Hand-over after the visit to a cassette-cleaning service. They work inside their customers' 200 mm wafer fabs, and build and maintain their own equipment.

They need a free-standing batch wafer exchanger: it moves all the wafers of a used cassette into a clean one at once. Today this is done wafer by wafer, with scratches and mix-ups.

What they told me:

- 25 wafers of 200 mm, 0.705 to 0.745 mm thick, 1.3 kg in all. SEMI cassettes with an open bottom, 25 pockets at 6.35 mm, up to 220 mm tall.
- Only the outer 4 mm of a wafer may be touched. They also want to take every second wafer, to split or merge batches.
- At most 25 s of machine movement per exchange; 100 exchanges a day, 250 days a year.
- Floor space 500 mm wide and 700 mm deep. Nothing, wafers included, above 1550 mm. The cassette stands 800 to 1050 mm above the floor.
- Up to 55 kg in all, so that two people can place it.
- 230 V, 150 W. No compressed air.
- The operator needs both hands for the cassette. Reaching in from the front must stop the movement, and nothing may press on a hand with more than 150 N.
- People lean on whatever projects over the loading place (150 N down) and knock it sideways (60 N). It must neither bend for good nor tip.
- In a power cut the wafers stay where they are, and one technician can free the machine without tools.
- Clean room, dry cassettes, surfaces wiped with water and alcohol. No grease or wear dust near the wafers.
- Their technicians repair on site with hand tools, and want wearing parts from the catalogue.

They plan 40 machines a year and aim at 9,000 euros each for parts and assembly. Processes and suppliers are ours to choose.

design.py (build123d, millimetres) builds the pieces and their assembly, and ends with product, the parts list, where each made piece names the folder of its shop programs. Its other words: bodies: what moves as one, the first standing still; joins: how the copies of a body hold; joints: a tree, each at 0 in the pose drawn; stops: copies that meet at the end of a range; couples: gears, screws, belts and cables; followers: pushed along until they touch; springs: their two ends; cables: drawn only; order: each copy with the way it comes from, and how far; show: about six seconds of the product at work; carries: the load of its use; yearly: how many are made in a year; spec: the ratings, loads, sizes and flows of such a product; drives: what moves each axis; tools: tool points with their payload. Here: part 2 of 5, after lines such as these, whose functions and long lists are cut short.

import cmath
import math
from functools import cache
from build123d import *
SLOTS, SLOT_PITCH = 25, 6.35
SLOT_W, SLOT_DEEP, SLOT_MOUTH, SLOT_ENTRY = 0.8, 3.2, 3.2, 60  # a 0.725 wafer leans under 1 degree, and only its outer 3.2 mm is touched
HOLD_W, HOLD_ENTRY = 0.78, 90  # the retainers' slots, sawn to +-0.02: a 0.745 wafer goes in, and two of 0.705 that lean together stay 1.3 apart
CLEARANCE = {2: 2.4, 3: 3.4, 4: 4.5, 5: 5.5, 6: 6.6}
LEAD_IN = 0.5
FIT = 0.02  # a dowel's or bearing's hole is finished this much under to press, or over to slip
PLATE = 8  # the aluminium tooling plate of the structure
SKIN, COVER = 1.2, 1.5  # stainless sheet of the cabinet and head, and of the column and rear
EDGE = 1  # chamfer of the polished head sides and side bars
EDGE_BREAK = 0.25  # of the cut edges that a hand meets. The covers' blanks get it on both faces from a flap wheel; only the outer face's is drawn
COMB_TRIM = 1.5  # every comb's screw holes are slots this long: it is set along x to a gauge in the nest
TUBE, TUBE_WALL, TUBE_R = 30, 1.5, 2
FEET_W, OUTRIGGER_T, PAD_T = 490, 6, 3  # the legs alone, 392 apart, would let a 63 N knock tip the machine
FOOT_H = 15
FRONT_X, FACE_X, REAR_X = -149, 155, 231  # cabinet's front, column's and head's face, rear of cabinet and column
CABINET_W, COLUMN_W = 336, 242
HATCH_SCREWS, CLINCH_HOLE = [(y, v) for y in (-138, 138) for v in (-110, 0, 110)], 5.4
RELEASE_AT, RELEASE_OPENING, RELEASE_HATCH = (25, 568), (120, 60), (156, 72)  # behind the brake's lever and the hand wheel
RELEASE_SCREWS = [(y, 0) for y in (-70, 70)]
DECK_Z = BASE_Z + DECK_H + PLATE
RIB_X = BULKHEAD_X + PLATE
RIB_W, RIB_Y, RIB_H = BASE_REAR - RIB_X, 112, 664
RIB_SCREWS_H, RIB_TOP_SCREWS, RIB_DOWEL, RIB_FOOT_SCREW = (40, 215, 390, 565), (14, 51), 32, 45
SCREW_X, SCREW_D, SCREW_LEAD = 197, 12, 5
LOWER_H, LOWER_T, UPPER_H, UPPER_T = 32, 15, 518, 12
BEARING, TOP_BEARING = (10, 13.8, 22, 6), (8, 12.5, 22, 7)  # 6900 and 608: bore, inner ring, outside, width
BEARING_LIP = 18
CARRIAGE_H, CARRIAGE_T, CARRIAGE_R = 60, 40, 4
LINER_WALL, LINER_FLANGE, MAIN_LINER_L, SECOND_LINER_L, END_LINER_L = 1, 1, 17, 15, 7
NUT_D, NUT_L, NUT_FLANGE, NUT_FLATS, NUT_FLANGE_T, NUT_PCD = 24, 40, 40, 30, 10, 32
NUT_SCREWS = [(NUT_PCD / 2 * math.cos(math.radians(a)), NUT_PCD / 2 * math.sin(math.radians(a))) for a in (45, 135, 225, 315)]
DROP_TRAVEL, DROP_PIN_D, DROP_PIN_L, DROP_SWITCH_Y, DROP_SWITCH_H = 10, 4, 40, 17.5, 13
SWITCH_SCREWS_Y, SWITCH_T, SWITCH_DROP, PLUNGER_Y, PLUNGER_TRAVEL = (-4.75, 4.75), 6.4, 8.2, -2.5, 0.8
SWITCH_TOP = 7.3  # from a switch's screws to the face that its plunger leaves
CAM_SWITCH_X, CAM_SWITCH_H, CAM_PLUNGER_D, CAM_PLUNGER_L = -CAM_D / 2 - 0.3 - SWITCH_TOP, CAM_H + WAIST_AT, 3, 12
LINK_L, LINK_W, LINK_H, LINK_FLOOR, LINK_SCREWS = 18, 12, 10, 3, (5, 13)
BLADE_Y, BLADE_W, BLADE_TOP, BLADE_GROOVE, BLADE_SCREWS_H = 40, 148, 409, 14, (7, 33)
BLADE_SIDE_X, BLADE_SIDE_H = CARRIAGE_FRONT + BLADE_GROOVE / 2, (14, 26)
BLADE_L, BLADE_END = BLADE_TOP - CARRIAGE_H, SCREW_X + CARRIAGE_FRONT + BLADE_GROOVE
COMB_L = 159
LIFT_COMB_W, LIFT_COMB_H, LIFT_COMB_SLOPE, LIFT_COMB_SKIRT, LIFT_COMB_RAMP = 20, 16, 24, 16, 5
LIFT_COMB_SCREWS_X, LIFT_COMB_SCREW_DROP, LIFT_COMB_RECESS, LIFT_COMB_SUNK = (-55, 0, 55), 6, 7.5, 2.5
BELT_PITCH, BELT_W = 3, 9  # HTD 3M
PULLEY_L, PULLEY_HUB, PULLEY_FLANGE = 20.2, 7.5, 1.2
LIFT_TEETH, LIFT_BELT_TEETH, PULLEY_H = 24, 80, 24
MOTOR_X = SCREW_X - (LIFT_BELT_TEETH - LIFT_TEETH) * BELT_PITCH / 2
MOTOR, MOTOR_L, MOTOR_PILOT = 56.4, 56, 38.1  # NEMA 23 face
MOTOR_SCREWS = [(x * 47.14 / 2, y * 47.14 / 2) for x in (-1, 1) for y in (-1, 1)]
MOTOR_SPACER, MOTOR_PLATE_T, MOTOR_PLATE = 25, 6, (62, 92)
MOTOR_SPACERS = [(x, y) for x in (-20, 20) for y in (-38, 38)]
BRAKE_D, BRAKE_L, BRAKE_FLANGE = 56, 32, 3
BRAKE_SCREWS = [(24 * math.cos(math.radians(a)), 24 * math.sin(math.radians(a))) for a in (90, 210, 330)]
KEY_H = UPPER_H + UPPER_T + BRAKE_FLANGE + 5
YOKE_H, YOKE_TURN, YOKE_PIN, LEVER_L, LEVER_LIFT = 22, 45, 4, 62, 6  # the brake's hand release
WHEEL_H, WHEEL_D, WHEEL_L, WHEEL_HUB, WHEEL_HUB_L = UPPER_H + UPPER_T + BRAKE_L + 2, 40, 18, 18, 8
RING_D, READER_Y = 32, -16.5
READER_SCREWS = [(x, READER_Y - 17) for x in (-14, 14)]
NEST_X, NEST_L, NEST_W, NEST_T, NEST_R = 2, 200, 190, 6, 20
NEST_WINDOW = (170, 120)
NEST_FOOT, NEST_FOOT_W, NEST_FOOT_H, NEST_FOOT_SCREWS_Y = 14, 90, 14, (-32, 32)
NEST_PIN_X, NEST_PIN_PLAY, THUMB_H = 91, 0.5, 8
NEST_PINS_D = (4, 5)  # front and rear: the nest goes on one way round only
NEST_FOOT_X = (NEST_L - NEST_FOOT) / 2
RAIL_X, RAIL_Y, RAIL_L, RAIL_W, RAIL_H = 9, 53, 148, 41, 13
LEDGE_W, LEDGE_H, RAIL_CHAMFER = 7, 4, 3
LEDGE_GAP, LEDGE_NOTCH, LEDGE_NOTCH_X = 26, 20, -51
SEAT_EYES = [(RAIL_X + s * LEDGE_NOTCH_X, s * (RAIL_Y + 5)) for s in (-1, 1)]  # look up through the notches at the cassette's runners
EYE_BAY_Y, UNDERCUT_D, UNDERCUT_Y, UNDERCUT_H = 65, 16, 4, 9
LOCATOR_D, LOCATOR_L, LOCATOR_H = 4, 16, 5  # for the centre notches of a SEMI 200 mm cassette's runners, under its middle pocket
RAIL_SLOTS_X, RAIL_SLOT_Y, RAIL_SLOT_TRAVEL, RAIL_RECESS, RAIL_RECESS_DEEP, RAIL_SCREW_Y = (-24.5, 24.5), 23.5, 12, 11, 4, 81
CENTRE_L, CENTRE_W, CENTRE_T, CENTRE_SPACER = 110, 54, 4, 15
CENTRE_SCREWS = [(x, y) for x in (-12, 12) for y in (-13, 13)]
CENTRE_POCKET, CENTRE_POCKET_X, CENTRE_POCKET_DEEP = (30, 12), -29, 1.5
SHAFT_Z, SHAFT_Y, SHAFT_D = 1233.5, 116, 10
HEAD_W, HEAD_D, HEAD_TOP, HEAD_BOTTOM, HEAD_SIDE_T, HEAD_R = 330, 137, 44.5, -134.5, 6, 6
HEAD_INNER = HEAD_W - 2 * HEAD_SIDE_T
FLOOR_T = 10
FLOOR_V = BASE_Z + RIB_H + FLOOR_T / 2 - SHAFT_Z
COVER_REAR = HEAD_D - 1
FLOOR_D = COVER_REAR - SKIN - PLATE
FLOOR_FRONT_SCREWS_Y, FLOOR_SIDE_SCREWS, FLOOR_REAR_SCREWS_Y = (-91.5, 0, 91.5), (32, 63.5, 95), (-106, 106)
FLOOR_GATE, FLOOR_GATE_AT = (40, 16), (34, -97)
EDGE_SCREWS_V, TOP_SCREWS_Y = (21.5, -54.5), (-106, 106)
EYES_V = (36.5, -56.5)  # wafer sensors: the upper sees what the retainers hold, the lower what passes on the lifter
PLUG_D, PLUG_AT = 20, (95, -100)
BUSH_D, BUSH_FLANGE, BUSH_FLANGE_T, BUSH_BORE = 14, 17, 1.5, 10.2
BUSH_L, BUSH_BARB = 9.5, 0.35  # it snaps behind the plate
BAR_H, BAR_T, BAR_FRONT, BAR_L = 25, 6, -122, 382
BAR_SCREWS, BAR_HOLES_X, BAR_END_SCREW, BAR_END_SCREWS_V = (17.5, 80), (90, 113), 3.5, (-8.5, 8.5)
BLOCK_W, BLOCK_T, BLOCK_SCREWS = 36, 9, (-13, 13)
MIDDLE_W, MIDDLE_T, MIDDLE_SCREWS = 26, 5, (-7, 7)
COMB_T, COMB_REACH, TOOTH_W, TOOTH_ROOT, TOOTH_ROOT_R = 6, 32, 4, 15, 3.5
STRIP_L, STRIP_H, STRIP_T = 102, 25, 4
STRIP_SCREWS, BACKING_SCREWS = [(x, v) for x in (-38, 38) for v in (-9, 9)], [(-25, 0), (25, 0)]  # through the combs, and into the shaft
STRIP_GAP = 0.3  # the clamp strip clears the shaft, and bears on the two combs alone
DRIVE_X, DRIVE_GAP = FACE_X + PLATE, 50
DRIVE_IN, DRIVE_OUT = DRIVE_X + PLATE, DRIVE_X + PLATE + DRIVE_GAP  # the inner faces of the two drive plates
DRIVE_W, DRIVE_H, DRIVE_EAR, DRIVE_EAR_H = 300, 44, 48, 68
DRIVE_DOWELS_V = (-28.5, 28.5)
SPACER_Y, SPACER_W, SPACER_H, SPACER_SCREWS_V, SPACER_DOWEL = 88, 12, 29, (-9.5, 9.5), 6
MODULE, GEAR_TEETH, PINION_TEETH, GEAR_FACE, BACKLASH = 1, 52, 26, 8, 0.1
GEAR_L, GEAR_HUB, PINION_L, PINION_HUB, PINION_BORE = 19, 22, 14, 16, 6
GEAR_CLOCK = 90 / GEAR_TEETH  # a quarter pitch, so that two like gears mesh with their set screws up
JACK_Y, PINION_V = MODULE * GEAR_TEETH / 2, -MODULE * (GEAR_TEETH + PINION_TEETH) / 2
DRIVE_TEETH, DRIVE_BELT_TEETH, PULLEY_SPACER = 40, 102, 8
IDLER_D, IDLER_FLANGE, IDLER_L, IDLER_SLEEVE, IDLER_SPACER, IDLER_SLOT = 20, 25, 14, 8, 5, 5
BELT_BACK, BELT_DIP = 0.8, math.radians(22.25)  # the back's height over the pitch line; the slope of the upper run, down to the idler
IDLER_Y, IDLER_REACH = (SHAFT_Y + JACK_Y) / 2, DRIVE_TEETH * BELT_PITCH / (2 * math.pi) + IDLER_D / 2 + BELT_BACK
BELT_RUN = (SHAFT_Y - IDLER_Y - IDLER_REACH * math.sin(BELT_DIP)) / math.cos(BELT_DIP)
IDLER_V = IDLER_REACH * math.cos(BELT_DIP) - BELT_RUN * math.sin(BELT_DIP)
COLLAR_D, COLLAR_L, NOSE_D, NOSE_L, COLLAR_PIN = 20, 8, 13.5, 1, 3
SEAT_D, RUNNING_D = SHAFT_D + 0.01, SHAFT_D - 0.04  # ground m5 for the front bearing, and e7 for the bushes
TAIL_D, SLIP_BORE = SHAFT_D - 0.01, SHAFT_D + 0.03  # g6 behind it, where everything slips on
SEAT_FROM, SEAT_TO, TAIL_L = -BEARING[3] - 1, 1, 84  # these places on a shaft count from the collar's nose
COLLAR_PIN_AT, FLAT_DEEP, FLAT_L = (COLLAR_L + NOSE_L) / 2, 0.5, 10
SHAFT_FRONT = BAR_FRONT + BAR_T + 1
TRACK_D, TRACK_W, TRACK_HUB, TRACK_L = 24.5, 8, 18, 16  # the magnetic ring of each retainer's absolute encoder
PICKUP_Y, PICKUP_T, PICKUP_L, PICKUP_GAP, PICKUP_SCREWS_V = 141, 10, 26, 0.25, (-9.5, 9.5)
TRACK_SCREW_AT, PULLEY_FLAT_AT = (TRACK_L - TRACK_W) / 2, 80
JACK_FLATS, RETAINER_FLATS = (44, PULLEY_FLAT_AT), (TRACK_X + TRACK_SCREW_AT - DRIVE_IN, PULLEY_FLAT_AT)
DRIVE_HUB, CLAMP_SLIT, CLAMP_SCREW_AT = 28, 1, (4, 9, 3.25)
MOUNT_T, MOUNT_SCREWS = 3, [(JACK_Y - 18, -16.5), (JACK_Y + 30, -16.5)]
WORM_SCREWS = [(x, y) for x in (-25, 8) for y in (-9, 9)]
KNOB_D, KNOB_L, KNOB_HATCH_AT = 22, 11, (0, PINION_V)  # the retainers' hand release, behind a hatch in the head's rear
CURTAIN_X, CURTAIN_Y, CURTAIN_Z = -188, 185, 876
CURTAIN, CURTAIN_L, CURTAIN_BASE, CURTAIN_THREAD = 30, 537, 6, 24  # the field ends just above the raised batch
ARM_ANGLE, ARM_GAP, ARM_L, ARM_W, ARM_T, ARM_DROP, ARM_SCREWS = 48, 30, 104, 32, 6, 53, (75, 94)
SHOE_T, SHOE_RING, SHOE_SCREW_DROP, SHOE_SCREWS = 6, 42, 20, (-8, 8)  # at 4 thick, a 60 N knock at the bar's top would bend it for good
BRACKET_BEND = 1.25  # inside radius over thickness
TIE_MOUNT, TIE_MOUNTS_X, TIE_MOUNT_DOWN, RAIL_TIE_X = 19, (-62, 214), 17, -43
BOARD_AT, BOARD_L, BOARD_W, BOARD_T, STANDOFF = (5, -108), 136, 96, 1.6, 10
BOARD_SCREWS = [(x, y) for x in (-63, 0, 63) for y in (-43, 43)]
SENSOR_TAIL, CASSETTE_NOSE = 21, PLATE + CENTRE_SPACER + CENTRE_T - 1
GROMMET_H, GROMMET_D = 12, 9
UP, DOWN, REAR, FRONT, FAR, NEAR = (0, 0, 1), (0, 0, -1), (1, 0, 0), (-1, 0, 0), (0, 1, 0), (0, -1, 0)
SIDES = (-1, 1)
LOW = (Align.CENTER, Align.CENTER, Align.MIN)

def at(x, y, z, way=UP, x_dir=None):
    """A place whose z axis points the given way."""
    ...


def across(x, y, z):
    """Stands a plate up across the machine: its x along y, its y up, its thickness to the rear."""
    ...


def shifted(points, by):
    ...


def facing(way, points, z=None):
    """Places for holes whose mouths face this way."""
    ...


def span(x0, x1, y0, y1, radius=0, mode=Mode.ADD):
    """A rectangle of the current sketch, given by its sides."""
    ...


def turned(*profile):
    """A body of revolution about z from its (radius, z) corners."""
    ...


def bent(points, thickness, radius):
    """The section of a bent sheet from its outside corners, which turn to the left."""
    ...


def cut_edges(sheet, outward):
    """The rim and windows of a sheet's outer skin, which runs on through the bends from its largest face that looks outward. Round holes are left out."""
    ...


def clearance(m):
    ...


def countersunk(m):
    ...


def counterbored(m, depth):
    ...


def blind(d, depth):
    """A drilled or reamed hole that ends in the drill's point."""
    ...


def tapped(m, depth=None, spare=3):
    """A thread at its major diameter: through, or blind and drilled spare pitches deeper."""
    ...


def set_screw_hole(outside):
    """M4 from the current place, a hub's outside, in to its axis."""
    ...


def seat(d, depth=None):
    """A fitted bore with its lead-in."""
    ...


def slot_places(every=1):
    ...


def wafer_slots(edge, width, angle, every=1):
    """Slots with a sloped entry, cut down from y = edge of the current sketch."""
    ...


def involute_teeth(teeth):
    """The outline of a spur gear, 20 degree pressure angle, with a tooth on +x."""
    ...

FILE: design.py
def make_blade():
    """Origin under the middle of the batch; the arm reaches back through the bulkhead. It is solid, so that it has no edge that closes on the deck."""
    with BuildPart() as blade:
        with BuildSketch() as outline:
            span(-BLADE_W / 2, BLADE_W / 2, 0, BLADE_L)
            span(0, BLADE_END, 0, CARRIAGE_T)
            fillet(outline.vertices().sort_by_distance((BLADE_W / 2, CARRIAGE_T))[0], 8)
        extrude(amount=PLATE)
        with Locations(*[(x, BLADE_L - LIFT_COMB_SCREW_DROP) for x in LIFT_COMB_SCREWS_X]):
            tapped(3)
        with Locations(*[(SCREW_X + BLADE_SIDE_X, h) for h in BLADE_SIDE_H]):
            clearance(4)
        with facing(REAR, [(BLADE_END, h) for h in BLADE_SCREWS_H], PLATE / 2):
            tapped(4, 15)
    return blade.part


def make_lifter_comb():
    """Origin on the middle of the blade's top edge; the top follows the wafer's edge and rises toward +y. Both undersides are ramps that push a finger away."""
    half, rise, ramp = LIFT_COMB_W / 2, LIFT_COMB_W / 2 * math.tan(math.radians(LIFT_COMB_SLOPE)), LIFT_COMB_RAMP
    with BuildPart() as comb:
        with BuildSketch(Plane.YZ):
            Polygon((-half, ramp), (ramp - half, 0), (PLATE / 2, 0), (PLATE / 2, -LIFT_COMB_SKIRT), (half - ramp, -LIFT_COMB_SKIRT), (half, ramp - LIFT_COMB_SKIRT),
                    (half, LIFT_COMB_H + rise), (-half, LIFT_COMB_H - rise), align=None)
        extrude(amount=COMB_L / 2, both=True)
        with BuildSketch(Plane(Location((0, 0, LIFT_COMB_H), (90 + LIFT_COMB_SLOPE, 0, 0)))):
            wafer_slots(0, SLOT_W, SLOT_ENTRY)
        extrude(amount=LIFT_COMB_W, both=True, mode=Mode.SUBTRACT)
        for width, depth in ((LIFT_COMB_RECESS, LIFT_COMB_SUNK), (CLEARANCE[3], half)):
            with BuildSketch(Plane.XZ.offset(-half)):
                with Locations(*[(x, -LIFT_COMB_SCREW_DROP) for x in LIFT_COMB_SCREWS_X]):
                    SlotCenterToCenter(COMB_TRIM, width)
            extrude(amount=depth, mode=Mode.SUBTRACT)
    return comb.part


def make_motor_plate():
    with BuildPart() as plate:
        with BuildSketch():
            RectangleRounded(*MOTOR_PLATE, 5)
            Circle(MOTOR_PILOT / 2 + 0.2, mode=Mode.SUBTRACT)
            with Locations(*MOTOR_SPACERS):  # slots, to tighten the belt
                SlotCenterToCenter(4, CLEARANCE[4], mode=Mode.SUBTRACT)
        extrude(amount=MOTOR_PLATE_T)
        with Locations(*MOTOR_SCREWS):
            tapped(4)
    return plate.part


# ================================================================ cassette nest
def make_nest_plate():
    with BuildPart() as plate:
        with BuildSketch():
            RectangleRounded(NEST_L, NEST_W, NEST_R)
            RectangleRounded(*NEST_WINDOW, 4, mode=Mode.SUBTRACT)
            for x, y in shifted(SEAT_EYES, (-NEST_X, 0)):  # a bay round each seat sensor's beam
                span(x - LEDGE_NOTCH / 2, x + LEDGE_NOTCH / 2, 0, math.copysign(EYE_BAY_Y, y), 4, Mode.SUBTRACT)
        extrude(amount=NEST_T)
        with facing(UP, [(s * NEST_FOOT_X, y) for s in SIDES for y in NEST_FOOT_SCREWS_Y], NEST_T):
            countersunk(4)
        with Locations(*[(RAIL_X - NEST_X + x, s * RAIL_SCREW_Y) for s in SIDES for x in RAIL_SLOTS_X]):
            tapped(4)
    return plate.part


def nest_foot(pin_d):
    """It drops over a pin in the deck. The two feet's thumb screws bear on their pins against each other: they set the nest along x, and lock it."""
    pin = NEST_FOOT_X - NEST_PIN_X
    with BuildPart() as foot:
        Box(NEST_FOOT_W, NEST_FOOT, NEST_FOOT_H, align=LOW)
        with Locations(*[(x, 0) for x in NEST_FOOT_SCREWS_Y]):
            tapped(4)
        with facing(DOWN, [(0, pin, 0)]):
            seat(pin_d + NEST_PIN_PLAY)
        with facing(NEAR, [(0, -NEST_FOOT / 2, THUMB_H)]):
            tapped(4)
    return foot.part


def make_nest_foot():
    return nest_foot(NEST_PINS_D[0])


def make_rear_nest_foot():
    return nest_foot(NEST_PINS_D[1])


def rail_outline():
    with BuildSketch() as outline:
        span(-RAIL_L / 2, RAIL_L / 2, 0, RAIL_W)
        for x, long in ((0, LEDGE_GAP), (LEDGE_NOTCH_X, LEDGE_NOTCH)):  # round the locating pin, and over the seat sensor
            span(x - long / 2, x + long / 2, -LEDGE_W, LEDGE_W - 0.5, 3.5, Mode.SUBTRACT)
    return outline.sketch


def make_nest_rail():
    """y = 0 is the edge of the ledge that the cassette's runner stands on. The locating pin has one hole for each side of the nest."""
    slots = [(x, RAIL_SLOT_Y) for x in RAIL_SLOTS_X]
    with BuildPart() as rail:
        with BuildSketch(Plane.YZ):
            Polygon((0, 0), (RAIL_W, 0), (RAIL_W, RAIL_H), (LEDGE_W + RAIL_CHAMFER, RAIL_H), (LEDGE_W, RAIL_H - RAIL_CHAMFER), (LEDGE_W, LEDGE_H), (0, LEDGE_H), align=None)
        extrude(amount=RAIL_L / 2, both=True)
        extrude(rail_outline(), amount=RAIL_H, dir=UP, mode=Mode.INTERSECT)
        with Locations((LEDGE_NOTCH_X, UNDERCUT_Y)):
            Cylinder(UNDERCUT_D / 2, UNDERCUT_H, align=LOW, mode=Mode.SUBTRACT)
        with BuildSketch():
            with Locations(*slots):
                SlotCenterToCenter(RAIL_SLOT_TRAVEL, CLEARANCE[4], rotation=90)
        extrude(amount=RAIL_H, mode=Mode.SUBTRACT)
        with BuildSketch(Plane.XY.offset(RAIL_H)):
            with Locations(*slots):
                SlotCenterToCenter(RAIL_SLOT_TRAVEL, RAIL_RECESS, rotation=90)
        extrude(amount=-RAIL_RECESS_DEEP, mode=Mode.SUBTRACT)
        with facing(NEAR, [(s * RAIL_X, 0, LOCATOR_H) for s in SIDES]):
            blind(LOCATOR_D - FIT, LOCATOR_L + 1)
    return rail.part


def make_centre_plate():
    """Origin over the cassette sensor, which stands in its hole and tells a loaded cassette from an empty one: its wide beam meets the wafers' lower edges."""
    long, wide = CENTRE_POCKET
    with BuildPart() as plate:
        with BuildSketch():
            span(-CENTRE_L / 2 - 6, CENTRE_L / 2 - 6, -CENTRE_W / 2, CENTRE_W / 2, 2)
            with Locations((CENTRE_POCKET_X - long / 2 + 3.5, 0)):
                SlotOverall(wide - 2, 5, rotation=90, mode=Mode.SUBTRACT)
        extrude(amount=CENTRE_T)
        with BuildSketch(Plane.XY.offset(CENTRE_T)):
            with Locations((CENTRE_POCKET_X, 0)):
                RectangleRounded(long, wide, 3)
        extrude(amount=-CENTRE_POCKET_DEEP, mode=Mode.SUBTRACT)
        with Locations((0, 0, CENTRE_T)):
            seat(8.5)
        with Locations((CENTRE_POCKET_X + 5, 0)):
            clearance(2)
        with Locations(*CENTRE_SCREWS):
            clearance(3)
    return plate.part


# ================================================================ head and frame; y = 0 of the upright plates is level with the shafts
def make_head_front():
    """z = 0 is its face."""
    with BuildPart() as plate:
        with BuildSketch():
            span(-HEAD_INNER / 2, HEAD_INNER / 2, HEAD_BOTTOM, HEAD_TOP - SKIN)
        extrude(amount=PLATE)
        with facing(DOWN, [(s * SHAFT_Y, 0) for s in SIDES], 0):
            seat(BUSH_D)
        with facing(DOWN, [(s * SPACER_Y, v) for s in SIDES for v in SPACER_SCREWS_V] + [(y, FLOOR_V) for y in FLOOR_FRONT_SCREWS_Y], 0):
            counterbored(4, 4.5)
        with Locations(*[(0, v) for v in EYES_V]):
            tapped(8)
        with Locations(*[(-SHAFT_Y, v) for v in DRIVE_DOWELS_V]):
            Hole((3 - FIT) / 2)
        with Locations(*[at(s * HEAD_INNER / 2, v, PLATE / 2, (s, 0, 0)) for s in SIDES for v in EDGE_SCREWS_V]):
            tapped(3, 8)
        with facing(FAR, [(y, HEAD_TOP - SKIN) for y in TOP_SCREWS_Y], PLATE / 2):
            tapped(3, 7)
    return plate.part


def make_head_floor():
    """x = 0 is its front edge."""
    with BuildPart() as floor:
        with BuildSketch():
            span(0, FLOOR_D, -HEAD_INNER / 2, HEAD_INNER / 2)
            with Locations(FLOOR_GATE_AT):
                SlotOverall(*FLOOR_GATE, mode=Mode.SUBTRACT)
        extrude(amount=FLOOR_T)
        with facing(UP, [(RIB_X - DRIVE_X + x, s * RIB_Y) for s in SIDES for x in RIB_TOP_SCREWS], FLOOR_T):
            counterbored(4, 4)
        with Locations(*[(RIB_X - DRIVE_X + RIB_DOWEL, s * RIB_Y) for s in SIDES]):
            Hole((4 + FIT) / 2)
        with facing(FRONT, [(0, y) for y in FLOOR_FRONT_SCREWS_Y], FLOOR_T / 2):
            tapped(4, 10)
        with Locations(*[at(x - PLATE, s * HEAD_INNER / 2, FLOOR_T / 2, (0, s, 0)) for s in SIDES for x in FLOOR_SIDE_SCREWS]):
            tapped(4, 12)
        with facing(REAR, [(FLOOR_D, y) for y in FLOOR_REAR_SCREWS_Y], FLOOR_T / 2):
            tapped(3, 7)
    return floor.part


def make_near_head_side():
    """x = 0 is its front edge, and its top face is the outside."""
    with BuildPart() as side:
        with BuildSketch() as outline:
            span(0, HEAD_D, HEAD_BOTTOM, HEAD_TOP)
            fillet(outline.vertices().group_by(Axis.X)[-1], HEAD_R)
        extrude(amount=HEAD_SIDE_T)
        chamfer(side.edges().group_by(Axis.Z)[-1], EDGE)
        with facing(UP, [(PLATE / 2, v) for v in EDGE_SCREWS_V], HEAD_SIDE_T):
            countersunk(3)
        with facing(UP, [(x, FLOOR_V) for x in FLOOR_SIDE_SCREWS], HEAD_SIDE_T):
            countersunk(4)
        with Locations(*[(x, 0) for x in BAR_SCREWS]):
            tapped(4)
    return side.part


def make_far_head_side():
    with BuildPart() as side:
        add(make_near_head_side())
        mirror(about=Plane.XZ, mode=Mode.REPLACE)
    return side.part


def make_head_cover():
    """Top, rear and underside in one; origin on the head's face."""
    corners = [(PLATE + 0.5, HEAD_BOTTOM), (COVER_REAR, HEAD_BOTTOM), (COVER_REAR, HEAD_TOP), (0, HEAD_TOP)]
    with BuildPart() as cover:
        extrude(Plane.XZ * bent(corners, SKIN, HEAD_R - 2), amount=HEAD_INNER / 2 - 0.3, both=True)
        with BuildSketch(Plane.XY.offset(HEAD_BOTTOM)):
            span(0, REAR_X - FACE_X + 1, -COLUMN_W / 2, COLUMN_W / 2, 2)  # round the column
            with Locations(PLUG_AT):
                Circle(PLUG_D / 2)
        extrude(amount=SKIN, mode=Mode.SUBTRACT)
        with BuildSketch(Plane(across(COVER_REAR, *KNOB_HATCH_AT))):  # behind the retainers' knob
            RectangleRounded(*RELEASE_OPENING, 10)
            with Locations(*RELEASE_SCREWS):
                Circle(CLINCH_HOLE / 2)
        extrude(amount=-SKIN, mode=Mode.SUBTRACT)
        with Locations(*[at(PLATE / 2, y, HEAD_TOP) for y in TOP_SCREWS_Y], *[at(COVER_REAR, y, FLOOR_V, REAR) for y in FLOOR_REAR_SCREWS_Y]):
            Hole(CLEARANCE[3] / 2, SKIN)
        chamfer(cut_edges(cover.part, REAR), EDGE_BREAK)
    return cover.part


def bush_outline():
    r = BUSH_D / 2
    return [(r - 0.3, BUSH_L), (r + BUSH_BARB, PLATE + 0.4), (r + BUSH_BARB, PLATE), (r, PLATE), (r, 0), (BUSH_FLANGE / 2, 0), (BUSH_FLANGE / 2, -BUSH_FLANGE_T)]


def make_head_bush():
    with BuildPart() as bush:
        add(turned((0, BUSH_L), *bush_outline(), (0, -BUSH_FLANGE_T)))
        with Locations((0, 0, BUSH_L)):
            seat(BUSH_BORE)
    return bush.part


def make_side_bar():
    """x = 0 is its front end, and its top face is the outside."""
    with BuildPart() as bar:
        with BuildSketch():
            span(0, BAR_L, -BAR_H / 2, BAR_H / 2)
        extrude(amount=BAR_T)
        chamfer(bar.edges().group_by(Axis.Z)[-1], EDGE)
        with facing(UP, [(FACE_X - BAR_FRONT + x, 0) for x in BAR_SCREWS], BAR_T):
            countersunk(4)
        with facing(UP, [(x - BAR_FRONT, 0) for x in BAR_HOLES_X], BAR_T):
            seat(CLEARANCE[4])
        with facing(UP, [(BAR_END_SCREW, v) for v in BAR_END_SCREWS_V], BAR_T):
            countersunk(3)
    return bar.part


def make_crossbar():
    """Its top face looks at the head."""
    with BuildPart() as bar:
        Box(HEAD_W, BAR_H, BAR_T, align=LOW)
        with facing(UP, [(s * SHAFT_Y + y, 0) for s in SIDES for y in BLOCK_SCREWS] + [(y, 0) for y in MIDDLE_SCREWS], BAR_T):
            tapped(3, 3.8, spare=1.6)
        with Locations(*[at(s * HEAD_W / 2, v, BAR_END_SCREW, (s, 0, 0)) for s in SIDES for v in BAR_END_SCREWS_V]):
            tapped(3, 7)
    return bar.part


def make_end_block():
    with BuildPart() as block:
        Box(BLOCK_W, BAR_H, BLOCK_T, align=LOW)
        with Locations((0, 0, BLOCK_T)):
            seat(SHAFT_D + 2 * LINER_WALL)
        with facing(UP, [(y, 0) for y in BLOCK_SCREWS], BLOCK_T):
            counterbored(3, 4)
    return block.part


def make_centre_block():
    with BuildPart() as block:
        Box(MIDDLE_W, BAR_H, MIDDLE_T, align=LOW)
        with facing(UP, [(y, 0) for y in MIDDLE_SCREWS], MIDDLE_T):
            countersunk(3)
    return block.part


# ================================================================ retainers
def spindle_shaft(start, datum, flats):
    """A ground shaft along x. The front bearing is pressed up to the pinned collar's nose, at x = datum; the flats on top are for the set screws."""
    with BuildPart() as shaft:
        with BuildSketch(Plane.YZ.offset(start)):
            Circle(SEAT_D / 2)
        extrude(amount=datum + TAIL_L - start)
        chamfer(shaft.edges().filter_by(GeomType.CIRCLE), LEAD_IN)
        with BuildSketch(Plane.YZ.offset(datum + SEAT_TO)):
            Circle(SHAFT_D)
            Circle(TAIL_D / 2, mode=Mode.SUBTRACT)
        extrude(amount=TAIL_L, mode=Mode.SUBTRACT)
        with Locations(*[(datum + x, 0, SHAFT_D / 2 - FLAT_DEEP) for x in flats]):
            Box(FLAT_L, SHAFT_D, SHAFT_D, align=LOW, mode=Mode.SUBTRACT)
        with Locations((datum + COLLAR_PIN_AT, 0)):
            Hole((COLLAR_PIN - FIT) / 2)
    return shaft.part


def make_retainer_shaft():
    """Origin in the middle of the batch."""
    with BuildPart() as shaft:
        add(spindle_shaft(SHAFT_FRONT, DRIVE_IN, RETAINER_FLATS))
        with BuildSketch(Plane.YZ.offset(SHAFT_FRONT)):  # it runs thinner in front of the bearings
            Circle(SHAFT_D)
            Circle(RUNNING_D / 2, mode=Mode.SUBTRACT)
        extrude(amount=DRIVE_IN + SEAT_FROM - SHAFT_FRONT, mode=Mode.SUBTRACT)
        with Locations(at(0, -COMB_T / 2, 0, NEAR), at(0, COMB_T / 2 - STRIP_GAP, 0, FAR)):  # flats for the backing strip and the clamp strip
            Box(STRIP_L + 1, SHAFT_D, SHAFT_D, align=LOW, mode=Mode.SUBTRACT)
        with facing(NEAR, BACKING_SCREWS, 0):
            tapped(3)
    return shaft.part


def make_jack_shaft():
    return spindle_shaft(SEAT_FROM, 0, JACK_FLATS)


def strip_blank(sunk):
    with BuildPart() as strip:
        with BuildSketch():
            RectangleRounded(STRIP_L, STRIP_H, 1)
        extrude(amount=STRIP_T)
        with facing(UP, sunk, STRIP_T):
            countersunk(3)
    return strip.part


def make_backing_strip():
    """It is screwed to the shaft's flat, and both combs lie on it."""
    with BuildPart() as strip:
        add(strip_blank(BACKING_SCREWS))
        with Locations(*STRIP_SCREWS):
            tapped(3)
    return strip.part


def make_clamp_strip():
    return strip_blank(STRIP_SCREWS)


def comb_outline(every):
    """A comb for every wafer, or for every second one on long teeth; y = 0 is the shaft's axis."""
    with BuildSketch() as outline:
        span(-COMB_L / 2, COMB_L / 2, SHAFT_D / 2, COMB_REACH)
        if every > 1:
            teeth = slot_places(every)
            for x in [teeth[0] - every * SLOT_PITCH] + teeth:
                span(x + TOOTH_W / 2, x + every * SLOT_PITCH - TOOTH_W / 2, TOOTH_ROOT, 2 * COMB_REACH, TOOTH_ROOT_R, Mode.SUBTRACT)
    return outline.sketch


def retainer_comb(every):
    with BuildPart() as comb:
        extrude(comb_outline(every), amount=COMB_T / 2, both=True)
        with BuildSketch():
            wafer_slots(COMB_REACH, HOLD_W, HOLD_ENTRY, every)
            with Locations(*[(x, v) for x, v in STRIP_SCREWS if v > 0]):
                SlotCenterToCenter(COMB_TRIM, CLEARANCE[3])
        extrude(amount=COMB_T, both=True, mode=Mode.SUBTRACT)
    return comb.part


def make_fine_comb():
    return retainer_comb(1)


def make_long_tooth_comb():
    return retainer_comb(2)


# ================================================================ retainer drive
def make_drive_plate():
    """Used twice, bearing seats face to face, and dowelled to the spacers. The outer rings slip in."""
    with BuildPart() as plate:
        with BuildSketch() as outline:
            Rectangle(DRIVE_W, DRIVE_H)
            with Locations(*[(s * (DRIVE_W - DRIVE_EAR) / 2, 0) for s in SIDES]):
                Rectangle(DRIVE_EAR, DRIVE_EAR_H)
            fillet(outline.vertices(), 5.5)
            with Locations(*[(s * IDLER_Y, IDLER_V) for s in SIDES]):  # slots, to tighten the belts
                SlotCenterToCenter(IDLER_SLOT, CLEARANCE[5], rotation=90, mode=Mode.SUBTRACT)
        extrude(amount=PLATE)
        with facing(UP, [(s * y, 0) for s in SIDES for y in (JACK_Y, SHAFT_Y)], PLATE):
            seat(BEARING[2] + FIT, BEARING[3])
            Hole(BEARING_LIP / 2)
        with Locations(*[(s * SPACER_Y, v) for s in SIDES for v in SPACER_SCREWS_V]):
            clearance(4)
        with facing(UP, [(s * SPACER_Y, 0) for s in SIDES], PLATE):
            seat(SPACER_DOWEL + FIT)
        with Locations(*[(s * PICKUP_Y, v) for s in SIDES for v in PICKUP_SCREWS_V], *[(-y, v) for y, v in MOUNT_SCREWS]):
            clearance(3)
        with Locations(*[(-SHAFT_Y, v) for v in DRIVE_DOWELS_V]):
            Hole((3 + FIT) / 2)
    return plate.part


def make_drive_spacer():
    with BuildPart() as spacer:
        Box(DRIVE_GAP, SPACER_H, SPACER_W)
        with Locations(*[at(s * DRIVE_GAP / 2, v, 0, (s, 0, 0)) for s in SIDES for v in SPACER_SCREWS_V]):
            tapped(4, 11)
        with facing(REAR, [(0, 0, 0)]):  # reamed through, so that its two dowels are in line
            Hole((SPACER_DOWEL - FIT) / 2)
    return spacer.part


def nosed_hub(d, length):
    """The outline of a hub whose nose bears on a bearing's inner ring alone, from the nose back."""
    return [(NOSE_D / 2, length), (NOSE_D / 2, length - NOSE_L), (d / 2, length - NOSE_L)]


def make_shaft_collar():
    with BuildPart() as collar:
        add(turned((0, COLLAR_L), *nosed_hub(COLLAR_D, COLLAR_L), (COLLAR_D / 2, 0), (0, 0)))
        with Locations((0, 0, COLLAR_L)):
            seat(SLIP_BORE)
        with facing(FAR, [(0, 0, COLLAR_L - COLLAR_PIN_AT)]):
            Hole((COLLAR_PIN + FIT) / 2)
    return collar.part

def gear_set_screw(radius):
    return Rot(0, 0, -GEAR_CLOCK) * at(0, radius, (GEAR_FACE + GEAR_L - NOSE_L) / 2, FAR)


def make_gear():
    with BuildPart() as gear:
        extrude(involute_teeth(GEAR_TEETH), amount=GEAR_FACE, dir=UP)
        add(turned((0, GEAR_L), *nosed_hub(GEAR_HUB, GEAR_L), (GEAR_HUB / 2, 0), (0, 0)))
        with Locations((0, 0, GEAR_L)):
            seat(SLIP_BORE)
        with Locations(gear_set_screw(GEAR_HUB / 2)):
            set_screw_hole(GEAR_HUB / 2)
    return gear.part


def make_pinion():
    with BuildPart() as pinion:
        extrude(involute_teeth(PINION_TEETH), amount=GEAR_FACE, dir=UP)
        Cylinder(PINION_HUB / 2, PINION_L, align=LOW)
        with Locations((0, 0, PINION_L)):
            seat(PINION_BORE + FIT)
        with facing(REAR, [(PINION_HUB / 2, 0, (GEAR_FACE + PINION_L) / 2)]):
            set_screw_hole(PINION_HUB / 2)
    return pinion.part


def make_gear_motor_mount():
    """Origin on the gear motor's shaft; it hangs from the rear drive plate."""
    with BuildPart() as mount:
        with BuildSketch():
            span(-24, 36, -16, -PINION_V - GEAR_HUB / 2 - 1, 3)
            Circle(5.5, mode=Mode.SUBTRACT)
        extrude(amount=MOUNT_T)
        with facing(DOWN, [(-x, y) for x, y in WORM_SCREWS], 0):
            countersunk(3)
        with Locations(*shifted(MOUNT_SCREWS, (-JACK_Y, -PINION_V))):
            tapped(3)
    return mount.part


# ================================================================ light curtain's brackets
def make_curtain_arm():
    """Origin on the outside of the leg, level with the deck; x runs in toward the nest."""
    with BuildPart() as arm:
        extrude(Plane.XZ * bent([(ARM_L, ARM_T), (0, ARM_T), (0, -ARM_DROP)], ARM_T, BRACKET_BEND * ARM_T), amount=ARM_W / 2, both=True)
        with Locations(*[(x, 0) for x in ARM_SCREWS]):
            clearance(5)
        with facing(FRONT, [(0, y, CURTAIN_Z - DECK_Z - SHOE_SCREW_DROP) for y in SHOE_SCREWS]):
            Hole(2.5, ARM_T)  # M5
    return arm.part


def make_curtain_shoe():
    """Origin under the curtain bar, on the face that it stands on."""
    drop = ARM_DROP - DECK_Z + CURTAIN_Z
    with BuildPart() as shoe:
        extrude(Plane.XZ * bent([(ARM_GAP, -drop), (ARM_GAP, 0), (-SHOE_RING, 0)], SHOE_T, BRACKET_BEND * SHOE_T), amount=SHOE_RING, both=True)
        with BuildSketch():
            Circle(SHOE_RING / 2)
            span(0, 2 * ARM_GAP, -ARM_W / 2, ARM_W / 2)
        extrude(amount=2 * drop, both=True, mode=Mode.INTERSECT)
        Hole(CURTAIN_THREAD / 2 + 0.25, SHOE_T)
        with facing(REAR, [(ARM_GAP, y, -SHOE_SCREW_DROP) for y in SHOE_SCREWS]):
            Hole(CLEARANCE[5] / 2, SHOE_T)
    return shoe.part


def make_control_board():
    with BuildPart() as board:
        with BuildSketch():
            Rectangle(BOARD_L, BOARD_W)
        extrude(amount=BOARD_T)
        with Locations(*BOARD_SCREWS):
            Hole(1.6)
    return board.part


# ================================================================ bought parts
SOCKET_KEY = {2: 1.5, 3: 2.5, 4: 3, 5: 4, 6: 5}


@cache
def make_screw(standard, m, length):
    """Origin on the face that bears on the work; a countersunk or set screw's on its top."""
    r, key = m / 2, SOCKET_KEY[m]
    shank = [(0, -length), (r - 0.12 * m, -length), (r, 0.12 * m - length)]
    if standard == "ISO4017":
        with BuildPart() as bolt:
            add(turned(*shank, (r, 0), (0, 0)))
            with BuildSketch():
                RegularPolygon(0.875 * m, 6, major_radius=False)
            extrude(amount=0.7 * m)
        return bolt.part
    if standard == "ISO1580":
        with BuildPart() as slotted:
            add(turned(*shank, (r, 0), (m, 0), (m, 0.6 * m), (0, 0.6 * m)))
            fillet(slotted.edges().group_by(Axis.Z)[-1], 0.3 * m)
            with Locations((0, 0, 0.3 * m)):
                Box(2 * m, 0.3 * m, m, align=LOW, mode=Mode.SUBTRACT)
        return slotted.part
    cap = {2: 1.9, 3: 2.75, 4: 3.5, 5: 4.25, 6: 5}[m]
    head, key = {
        "ISO4762": ([(r, 0), (cap, 0), (cap, 0.9 * m), (cap - 0.1 * m, m), (0, m)], key),
        "ISO10642": ([(r, -0.62 * m), (1.12 * m, 0), (0, 0)], 0.8 * key),
        "ISO7380": ([(r, 0), (0.95 * m, 0), (0.95 * m, 0.08 * m), (0.75 * m, 0.35 * m), (0.4 * m, 0.55 * m), (0, 0.55 * m)], 0.8 * key),
        "ISO7045": ([(r, 0), (m, 0), (m, 0.35 * m), (0.6 * m, 0.77 * m), (0, 0.77 * m)], 0.6 * key),
        "ISO4026": ([(r, 0), (0, 0)], r),
    }[standard]
    with BuildPart() as screw:
        add(turned(*shank, *head))
        with BuildSketch(Plane.XY.offset(head[-1][1])):
            RegularPolygon(key / 2, 6, major_radius=False)
        extrude(amount=-0.4 * m, mode=Mode.SUBTRACT)
    return screw.part


@cache
def make_ring(bore, outside, length):
    """A washer, spacer, buffer or bearing ring, standing on z = 0."""
    with BuildPart() as ring:
        Cylinder(outside / 2, length, align=LOW)
        Hole(bore / 2)
    return ring.part


def make_inner_ring(size):
    return make_ring(size[0], size[1], size[3])


def make_outer_ring(size):
    return make_ring(size[1] + 0.1, size[2], size[3])


@cache
def make_pin(d, length):
    """A dowel, magnet or guide shaft."""
    with BuildPart() as pin:
        Cylinder(d / 2, length, align=LOW)
        chamfer(pin.edges().filter_by(GeomType.CIRCLE), min(0.1 * d, LEAD_IN))
    return pin.part


@cache
def make_liner(shaft, length):
    """Dry-running flanged bush; its flange lies above z = 0."""
    r = shaft / 2
    return turned((r + 0.03, LINER_FLANGE), (r + 4, LINER_FLANGE), (r + 4, 0), (r + LINER_WALL, 0), (r + LINER_WALL, LINER_FLANGE - length), (r + 0.03, LINER_FLANGE - length))


def make_hex_nut(thread, flats, height):
    with BuildPart() as nut:
        with BuildSketch():
            RegularPolygon(flats / 2, 6, major_radius=False)
            Circle(thread / 2, mode=Mode.SUBTRACT)
        extrude(amount=height)
    return nut.part


def make_foot_pad():
    with BuildPart() as pad:
        with BuildSketch():
            RectangleRounded(TUBE, TUBE, TUBE_R)
        extrude(amount=PAD_T)
    return pad.part


def make_foot():
    """A rubber mount with a stud on top and a tapped hole underneath."""
    return turned((0, 7 - FOOT_H), (2.5, 7 - FOOT_H), (2.5, -FOOT_H), (10, -FOOT_H), (10, 0), (2.5, 0), (2.5, 12), (0, 12))


def make_clinch_nut():
    """z = 0 is the sheet."""
    return turned((2, 2), (3.95, 2), (3.95, 0), (CLINCH_HOLE / 2, 0), (CLINCH_HOLE / 2, -0.9), (2, -0.9))


def make_ball_screw():
    """z = 0 is the shoulder on the fixed bearings; its ends are machined to order."""
    top, end = UPPER_H - LOWER_H - LOWER_T, WHEEL_H + WHEEL_L - LOWER_H - LOWER_T
    step, bottom = PULLEY_H + 0.5 - LOWER_H - LOWER_T, PULLEY_H - PULLEY_L + 1 - LOWER_H - LOWER_T
    with BuildPart() as screw:
        add(turned((0, bottom), (3.5, bottom), (4, bottom + LEAD_IN), (4, step), (5, step), (5, 0), (SCREW_D / 2, 0), (SCREW_D / 2, top),
                   (4, top), (4, end - LEAD_IN), (3.5, end), (0, end)))
        with Locations((3.5, 0, bottom)):  # flat for the pulley's set screw
            Box(2, 8, step - bottom - 1, align=(Align.MIN, Align.CENTER, Align.MIN), mode=Mode.SUBTRACT)
        with Locations((3.5, 0, end - WHEEL_L)):  # and for the hand wheel's
            Box(2, 8, WHEEL_L, align=(Align.MIN, Align.CENTER, Align.MIN), mode=Mode.SUBTRACT)
        with Locations(across(2.8, 0, KEY_H - LOWER_H - LOWER_T)):
            add(make_key(2 - FIT), mode=Mode.SUBTRACT)
    return screw.part


def make_key(width=2):
    with BuildPart() as key:
        with BuildSketch():
            SlotOverall(8, width, rotation=90)
        extrude(amount=2)
    return key.part


def make_ball_nut():
    """z = 0 is the flange's seat."""
    with BuildPart() as nut:
        with BuildSketch():
            Circle(NUT_FLANGE / 2)
            Rectangle(NUT_FLATS, NUT_FLANGE, mode=Mode.INTERSECT)
        extrude(amount=-NUT_FLANGE_T)
        Cylinder(NUT_D / 2, NUT_L - NUT_FLANGE_T, align=LOW)
        Hole(SCREW_D / 2 + 0.2)
        with Locations(*NUT_SCREWS):
            clearance(4)
    return nut.part


def make_shoulder_screw(d, length):
    m, stud, head, high = {4: (3, 7, 7, 3), 6: (5, 9.5, 10, 4.5)}[d]
    with BuildPart() as screw:
        add(turned((0, -stud), (m / 2, -stud), (m / 2, 0), (d / 2, 0), (d / 2, length), (head / 2, length), (head / 2, length + high), (0, length + high)))
        with BuildSketch(Plane.XY.offset(length + high)):
            RegularPolygon(d / 4, 6, major_radius=False)
        extrude(amount=-0.4 * d, mode=Mode.SUBTRACT)
    return screw.part


def make_drop_switch():
    """M6, with its lock nut's seat on z = 0; its plunger points along -z."""
    with BuildPart() as switch:
        add(turned((1.05, 1 - PLATE), (3, 1 - PLATE), (3, DROP_SWITCH_H), (0, DROP_SWITCH_H), (0, -2), (1.05, -2)))
        add(make_hex_nut(6, 8, 2.5))
    return switch.part


def make_microswitch():
    """Its plunger is at +y, its tags at -y."""
    with BuildPart() as switch:
        with BuildSketch():
            span(-9.9, 9.9, -2.9, SWITCH_TOP)
            with Locations(*[(y, 0) for y in SWITCH_SCREWS_Y]):
                Circle(1.2, mode=Mode.SUBTRACT)
        extrude(amount=SWITCH_T)
        with Locations(at(PLUNGER_Y, SWITCH_TOP, SWITCH_T / 2, FAR)):
            Hole(1.05, 4.5)
        with Locations(*[(x, -6, SWITCH_T / 2) for x in (-8, 0.8, 8)]):
            Box(0.5, 6.4, 3.2)
    return switch.part


def make_switch_plunger():
    """Drawn pressed; z = 0 is its tip."""
    return turned((0, 0), (0.6, 0), (1, -0.4), (1, -5), (0, -5))


def make_cam_switch():
    """Its plunger is at +y, and its potted lead leaves at -x."""
    with BuildPart() as switch:
        with BuildSketch():
            span(-10, 10, SWITCH_TOP - 15, SWITCH_TOP, 0.5)
            with Locations(*[(y, 0) for y in SWITCH_SCREWS_Y]):
                Circle(1.2, mode=Mode.SUBTRACT)
        extrude(amount=SWITCH_T)
        with Locations(at(0, SWITCH_TOP, SWITCH_T / 2, FAR)):
            Hole(CAM_PLUNGER_D / 2 + 0.05, CAM_PLUNGER_L)
    return switch.part


def make_cam_plunger():
    """Drawn released; z = 0 is the tip of its dome."""
    r = CAM_PLUNGER_D / 2
    with BuildPart() as plunger:
        with Locations((0, 0, -r)):
            Sphere(r)
            Cylinder(r, CAM_PLUNGER_L - r, align=(Align.CENTER, Align.CENTER, Align.MAX))
    return plunger.part


def make_chain_link():
    """An energy chain's end link, along +x from the chain; its floor lies on z = 0."""
    with BuildPart() as link:
        with BuildSketch(Plane.YZ):
            span(-LINK_W / 2, LINK_W / 2, 0, LINK_H)
            span(1.5 - LINK_W / 2, LINK_W / 2 - 1.5, LINK_FLOOR, LINK_H, mode=Mode.SUBTRACT)
        extrude(amount=LINK_L)
        with facing(UP, [(x, 0) for x in LINK_SCREWS], LINK_FLOOR):
            countersunk(3)
    return link.part


def make_stepper():
    """The flange lies on z = 0 and the shaft points up."""
    with BuildPart() as motor:
        with BuildSketch() as flange:
            Rectangle(MOTOR, MOTOR)
            chamfer(flange.vertices(), 4)
        extrude(amount=-MOTOR_L)
        with BuildSketch(Plane.XY.offset(-5)):  # room for the screws' heads
            with Locations(*[(1.15 * x, 1.15 * y) for x, y in MOTOR_SCREWS]):
                RectangleRounded(16.5, 16.5, 4.5)
        extrude(amount=-MOTOR_L, mode=Mode.SUBTRACT)
        Cylinder(MOTOR_PILOT / 2, 1.6, align=LOW)
        with Locations((0, 0, 1.6)):
            Hole(4.1, 6)
        with Locations(*MOTOR_SCREWS):
            Hole(2.55)
        with Locations((-MOTOR / 2 - 3, 0, 8 - MOTOR_L)):  # its keyed plug
            Box(6, 14, 7)
    return motor.part


def d_shaft(d, start, end, flat):
    """A motor's shaft along z, with a flat at +x over its last length."""
    with BuildPart() as shaft:
        with Locations((0, 0, start)):
            Cylinder(d / 2, end - start, align=LOW)
        chamfer(shaft.edges().group_by(Axis.Z)[-1], 0.4)
        with Locations((d - FLAT_DEEP, 0, end - flat)):
            Box(d, d, flat, align=LOW, mode=Mode.SUBTRACT)
    return shaft.part


def make_stepper_shaft():
    return d_shaft(8, -4, 21, 15)


def make_gear_motor():
    """The gearbox's face lies on z = 0, the motor at -x."""
    with BuildPart() as motor:
        with BuildSketch():
            span(-31.5, 14.5, -16, 16, 3)
        extrude(amount=-25)
        Cylinder(5, 0.8, align=LOW)
        with Locations(at(-31.5, 0, -12.5, FRONT)):
            Cylinder(12.2, 31, align=LOW)
        with Locations((-66.5, 0, -12.5)):  # its keyed plug
            Box(8, 12, 6)
        Hole(PINION_BORE / 2 + 0.05)
        with Locations(at(14.5, 0, -12.5, REAR)):  # the worm's free end comes out here
            Hole(2.05, 13)
        with Locations(*WORM_SCREWS):
            Hole(1.5, 6)
    return motor.part


def make_gear_motor_shaft():
    return d_shaft(PINION_BORE, -25, 14, 11)


def make_retainer_knob():
    """The hand knob on the worm's free end; z = 0 is the gearbox's side."""
    r = KNOB_D / 2
    with BuildPart() as knob:
        add(turned((0, -11.3), (2, -11.3), (2, 1), (r, 1), (r, 1 + KNOB_L), (0, 1 + KNOB_L)))
        with Locations((0, 0, 1)):
            with PolarLocations(r + 0.2, 18):
                Cylinder(0.6, KNOB_L, align=LOW, mode=Mode.SUBTRACT)
    return knob.part


def pitch_radius(teeth):
    return teeth * BELT_PITCH / (2 * math.pi)


def pulley_blank(teeth, bore, hub, flanges):
    """The hub's end lies on z = 0; a single flange is at the other end."""
    tip = pitch_radius(teeth) - 0.38
    with BuildPart() as pulley:
        with BuildSketch(Plane.XY.offset(PULLEY_HUB)):
            Circle(tip)
            with PolarLocations(tip, teeth):
                RectangleRounded(2.6, 2, 0.85, mode=Mode.SUBTRACT)
        extrude(amount=PULLEY_L - PULLEY_HUB)
        with Locations(*[(0, 0, z) for z in (PULLEY_L - PULLEY_FLANGE, PULLEY_HUB)[:flanges]]):
            Cylinder(tip + 2.2, PULLEY_FLANGE, align=LOW)
        Cylinder(hub / 2, PULLEY_HUB, align=LOW)
        Hole(bore / 2)
    return pulley.part


@cache
def make_pulley(teeth, bore, hub, flanges):
    """Its set screw lies along x."""
    with BuildPart() as pulley:
        add(pulley_blank(teeth, bore, hub, flanges))
        with facing(REAR, [(hub / 2, 0, PULLEY_HUB / 2)]):
            set_screw_hole(hub / 2)
    return pulley.part


def make_clamp_pulley():
    """Its slit hub locks at any angle on the shaft, which sets the far retainer's phase. The jaw at +x is sawn free of the teeth."""
    x, y, z = CLAMP_SCREW_AT
    with BuildPart() as pulley:
        add(pulley_blank(DRIVE_TEETH, SLIP_BORE, DRIVE_HUB, 1))
        with BuildSketch():
            span(-CLAMP_SLIT / 2, CLAMP_SLIT / 2, 0, DRIVE_HUB)
            span(x, DRIVE_HUB, y - 3, DRIVE_HUB)  # room for the screw's head
        extrude(amount=PULLEY_HUB, mode=Mode.SUBTRACT)
        with BuildSketch(Plane.XY.offset(PULLEY_HUB)):
            span(0, DRIVE_HUB, -DRIVE_HUB, DRIVE_HUB)
        extrude(amount=-CLAMP_SLIT, mode=Mode.SUBTRACT)
        with facing(REAR, [CLAMP_SCREW_AT]):
            CounterBoreHole(1.5, CLEARANCE[3] / 2, x)
    return pulley.part


BELT_TOOTH = [(-0.95, 0.36), (-0.45, 1.45), (0.45, 1.45), (0.95, 0.36)]  # along the pitch line, and in from it


def make_lift_belt():
    """Round two like pulleys, at the origin and along +x."""
    r, centres, length = pitch_radius(LIFT_TEETH), SCREW_X - MOTOR_X, LIFT_BELT_TEETH * BELT_PITCH

    def on_loop(s, depth):
        turn, s = divmod(s % length, length / 2)
        angle = max(s - centres, 0) / r
        x, y = min(s, centres) + (r - depth) * math.sin(angle), (r - depth) * math.cos(angle)
        return (centres - x, -y) if turn else (x, y)

    with BuildPart() as belt:
        with BuildSketch():
            with Locations((centres / 2, 0)):
                SlotCenterToCenter(centres, 2 * (r + BELT_BACK))
            Polygon(*[on_loop(k * BELT_PITCH + s, depth) for k in range(LIFT_BELT_TEETH) for s, depth in BELT_TOOTH][::-1], align=None, mode=Mode.SUBTRACT)
        extrude(amount=BELT_W / 2, both=True)
    return belt.part


def make_drive_belt():
    """Origin between its two pulleys. Each half runs out along the bottom, round a pulley, down the slope and under the idler."""
    r, idler = pitch_radius(DRIVE_TEETH), IDLER_D / 2 + BELT_BACK
    legs = [(SHAFT_Y - IDLER_Y, 0), ((math.pi + BELT_DIP) * r, 1 / r), (BELT_RUN, 0), (BELT_DIP * idler, -1 / idler)]  # length and curvature

    def on_loop(s, depth):
        point, way, left = -1j * r, 1, abs(s)
        for length, curve in legs:
            step = min(left, length)
            swing = cmath.exp(1j * curve * step)
            point, way, left = point + way * ((swing - 1) / (1j * curve) if curve else step), way * swing, left - step
        point += 1j * way * depth
        return math.copysign(point.real, s), point.imag

    a, b, c, d = (sum(length for length, _ in legs[:k]) for k in (1, 2, 3, 4))
    back = lambda *places: [on_loop(s, -BELT_BACK) for s in places]
    half = DRIVE_BELT_TEETH // 2
    with BuildPart() as belt:
        with BuildSketch():
            with BuildLine():
                Line(*back(-a, a))
                for s in SIDES:
                    ThreePointArc(*back(s * a, s * (a + b) / 2, s * b))
                    Line(*back(s * b, s * c))
                ThreePointArc(*back(-c, d, c))
            make_face()
            places = [(k * BELT_PITCH + s, depth) for k in range(-half, half + 1) for s, depth in BELT_TOOTH]
            Polygon(*[on_loop(s, depth) for s, depth in places if abs(s) < d], align=None, mode=Mode.SUBTRACT)
        extrude(amount=BELT_W / 2, both=True)
    return belt.part


def make_idler_wheel():
    """About its middle; its flanges keep the belt on the pulleys."""
    r, inside, outside = IDLER_SLEEVE / 2 + 0.05, BELT_W / 2 + 0.5, IDLER_L / 2 - 0.5
    half = [(IDLER_D / 2, inside), (IDLER_FLANGE / 2, inside), (IDLER_FLANGE / 2, outside), (r, outside)]
    return turned(*half, *[(radius, -z) for radius, z in reversed(half)])


def make_brake():
    with BuildPart() as brake:
        add(turned((7.5, 0), (BRAKE_D / 2, 0), (BRAKE_D / 2, BRAKE_L - 1), (BRAKE_D / 2 - 1, BRAKE_L), (7.5, BRAKE_L),
                   (7.5, BRAKE_FLANGE + 5), (21, BRAKE_FLANGE + 5), (21, BRAKE_FLANGE), (7.5, BRAKE_FLANGE)))
        with Locations(*BRAKE_SCREWS):
            clearance(3)
        with Locations(at(0, 1 - BRAKE_D / 2, 20, NEAR)):  # the coil's leads
            Cylinder(2.5, 5, align=LOW)
        with Locations(*yoke_pivots(BRAKE_D / 2)):
            Hole(YOKE_PIN / 2 + 0.05, 3.5)
    return brake.part


def yoke_pivots(radius):
    return [Rot(0, 0, YOKE_TURN) * at(0, s * radius, YOKE_H, (0, s, 0)) for s in SIDES]


def make_brake_lever():
    """The brake's hand release: lifting the ball draws the armature off the disc, and the brake's springs bring it back."""
    inside = BRAKE_D / 2 + 1
    with BuildPart() as lever:
        with BuildSketch(Plane(Location((0, 0, YOKE_H), (0, 0, YOKE_TURN)))):
            Circle(inside + 2)
            Circle(inside, mode=Mode.SUBTRACT)
            span(-YOKE_PIN, BRAKE_D, -BRAKE_D, BRAKE_D, mode=Mode.INTERSECT)
        extrude(amount=YOKE_PIN, both=True)
        with Locations(*yoke_pivots(inside + 1)):
            Cylinder(YOKE_PIN / 2, 5, align=(Align.CENTER, Align.CENTER, Align.MAX))
        with Locations(at(0, LEVER_L, YOKE_H, NEAR)):
            Sphere(6)
            Cylinder(2.5, LEVER_L - inside - 1, align=LOW)
    return lever.part


def make_hand_wheel():
    """Smooth all round; its set screw lies along x."""
    with BuildPart() as wheel:
        add(turned((4 + FIT, 0), (WHEEL_HUB / 2, 0), (WHEEL_HUB / 2, WHEEL_HUB_L), (WHEEL_D / 2, WHEEL_HUB_L), (WHEEL_D / 2, WHEEL_L), (4 + FIT, WHEEL_L)))
        fillet(wheel.edges().filter_by(GeomType.CIRCLE).group_by(SortBy.RADIUS)[-1], 3)
        with facing(REAR, [(WHEEL_HUB / 2, 0, WHEEL_HUB_L / 2)]):
            set_screw_hole(WHEEL_HUB / 2)
    return wheel.part


def make_brake_rotor():
    with BuildPart() as rotor:
        add(turned((4, BRAKE_FLANGE), (20, BRAKE_FLANGE), (20, BRAKE_FLANGE + 5), (7, BRAKE_FLANGE + 5), (7, BRAKE_FLANGE + 10), (4, BRAKE_FLANGE + 10)))
        Box(5, 2, BRAKE_L, align=(Align.MIN, Align.CENTER, Align.MIN), mode=Mode.SUBTRACT)
    return rotor.part


def make_encoder_ring():
    with BuildPart() as ring:
        Cylinder(RING_D / 2, 10, align=LOW)
        Cylinder(11, 18, align=LOW)
        Hole(SCREW_D / 2)
        with facing(REAR, [(11, 0, 14)]):
            set_screw_hole(11)
    return ring.part


def make_encoder_reader():
    """About the screw's axis; it hangs under z = 0."""
    with BuildPart() as reader:
        with BuildSketch():
            span(-17.5, 17.5, READER_Y - 25, READER_Y, 1.5)
        extrude(amount=-10)
        with Locations(*READER_SCREWS):
            clearance(3)
    return reader.part


@cache
def make_barrel_sensor(nose=PLATE - 1):
    """M8 x 1, with its lock nut's seat on z = 0; it looks along -z."""
    with BuildPart() as sensor:
        with Locations((0, 0, -nose)):
            Cylinder(4, nose + SENSOR_TAIL, align=LOW)
        with BuildSketch():
            RegularPolygon(6, 6, major_radius=False)
        extrude(amount=3)
    return sensor.part


def make_angle_ring():
    """The hub's end lies on z = 0, its set screw along y."""
    with BuildPart() as ring:
        add(turned((SLIP_BORE / 2, 0), (TRACK_HUB / 2, 0), (TRACK_HUB / 2, TRACK_L - TRACK_W), (TRACK_D / 2, TRACK_L - TRACK_W), (TRACK_D / 2, TRACK_L), (SLIP_BORE / 2, TRACK_L)))
        with facing(FAR, [(0, TRACK_HUB / 2, TRACK_SCREW_AT)]):
            set_screw_hole(TRACK_HUB / 2)
    return ring.part


def make_angle_reader():
    """Origin between its screws; it reads the ring at -x."""
    with BuildPart() as reader:
        with BuildSketch():
            span(SHAFT_Y + TRACK_D / 2 + PICKUP_GAP - PICKUP_Y, 4, -PICKUP_L / 2, PICKUP_L / 2, 1.5)
        extrude(amount=PICKUP_T)
        with Locations(*[(0, v) for v in PICKUP_SCREWS_V]):
            tapped(3)
    return reader.part


def make_hatch_thumb_screw():
    """z = 0 is the underside of its head."""
    with BuildPart() as screw:
        add(turned((0, -8), (1.6, -8), (2, -7.6), (2, 0), (8, 0), (8, 3.5), (0, 3.5)))
        with PolarLocations(8.2, 24):
            Cylinder(0.5, 3.5, align=LOW, mode=Mode.SUBTRACT)
    return screw.part


def make_thumb_screw():
    """z = 0 is its tip."""
    with BuildPart() as screw:
        add(turned((0, 0), (2, 0), (2, 10), (4, 10), (4, 21), (7, 21), (7, 27), (6, 28), (0, 28)))
        with Locations((0, 0, 21)):
            with PolarLocations(7.2, 18):
                Cylinder(0.6, 7, align=LOW, mode=Mode.SUBTRACT)
    return screw.part


def make_hole_plug():
    r = PLUG_D / 2
    return turned((0, 5), (0.5 * r, 4.4), (r, 2.4), (r + 2, 0), (r, 0), (r, -SKIN), (r + 0.4, -SKIN), (r - 0.5, -8), (r - 1.5, -8), (r - 1.5, 0), (0, 3))


def make_grommet():
    r = GROMMET_D / 2
    return turned((2.1, 2), (r + 2.5, 2), (r + 2.5, 0), (r, 0), (r, -COVER), (r + 0.7, -COVER), (r - 0.5, -COVER - 3), (2.1, -COVER - 3))


def make_tie_mount():
    with BuildPart() as mount:
        with BuildSketch():
            RectangleRounded(TIE_MOUNT, TIE_MOUNT, 1)
        extrude(amount=1.5)
        Box(10, 10, 4, align=LOW)
        with Locations((0, 0, 2.3)):
            Box(10, 4, 1.6, mode=Mode.SUBTRACT)
            Box(4, 10, 1.6, mode=Mode.SUBTRACT)
        with Locations((0, 0, 4)):
            Hole(1.6, 2)
    return mount.part


def make_cable_tie(wide, high):
    """Through its mount along x, and round what lies on it."""
    with BuildPart() as tie:
        with BuildSketch(Plane.XZ):
            half = [(5, 3.1), (5, 4), (wide / 2, 5.8), (wide / 2, high)] if wide > 10 else [(5, 3.1), (5, high)]
            inside = Polygon(*half, *[(-x, z) for x, z in reversed(half)], align=None)
            offset(amount=1)
            add(inside, mode=Mode.SUBTRACT)
        extrude(amount=1.25, both=True)
        with Locations((wide / 2 + 2.5, 0, high - 2)):
            Box(4, 4.5, 4)
    return tie.part


def make_curtain_housing():
    """The beams leave by the channel at +y."""
    with BuildPart() as housing:
        with BuildSketch(Plane.XY.offset(CURTAIN_BASE)):
            RectangleRounded(CURTAIN, CURTAIN, 3)
            span(-5.5, 5.5, CURTAIN / 2 - 6, CURTAIN / 2, mode=Mode.SUBTRACT)
        extrude(amount=CURTAIN_L)
    return housing.part


def make_curtain_optics():
    """The window, both end caps and the cable's plug."""
    top, r = CURTAIN_BASE + CURTAIN_L, CURTAIN_THREAD / 2
    with BuildPart() as optics:
        with BuildSketch(Plane.XY, Plane.XY.offset(top)):
            RectangleRounded(CURTAIN, CURTAIN, 3)
        extrude(amount=CURTAIN_BASE)
        chamfer(optics.edges().group_by(Axis.Z)[-1], 2)
        with BuildSketch(Plane.XY.offset(CURTAIN_BASE)):
            span(-5.5, 5.5, CURTAIN / 2 - 6, CURTAIN / 2 - 0.5)
        extrude(amount=CURTAIN_L)
        add(turned((0, top), (11.5, top), (11.5, top + 19), (10.5, top + 20), (0, top + 20)))
        add(turned((0, 0), (r, 0), (r, -18), (10, -18), (10, -32), (7.5, -56), (0, -56)))
    return optics.part


def make_ring_nut(thread, outside, height):
    with BuildPart() as nut:
        with BuildSketch():
            Circle(outside / 2)
            with PolarLocations(outside / 2 + 0.4, 12):
                Circle(1.2, mode=Mode.SUBTRACT)
            Circle(thread / 2, mode=Mode.SUBTRACT)
        extrude(amount=-height)
    return nut.part
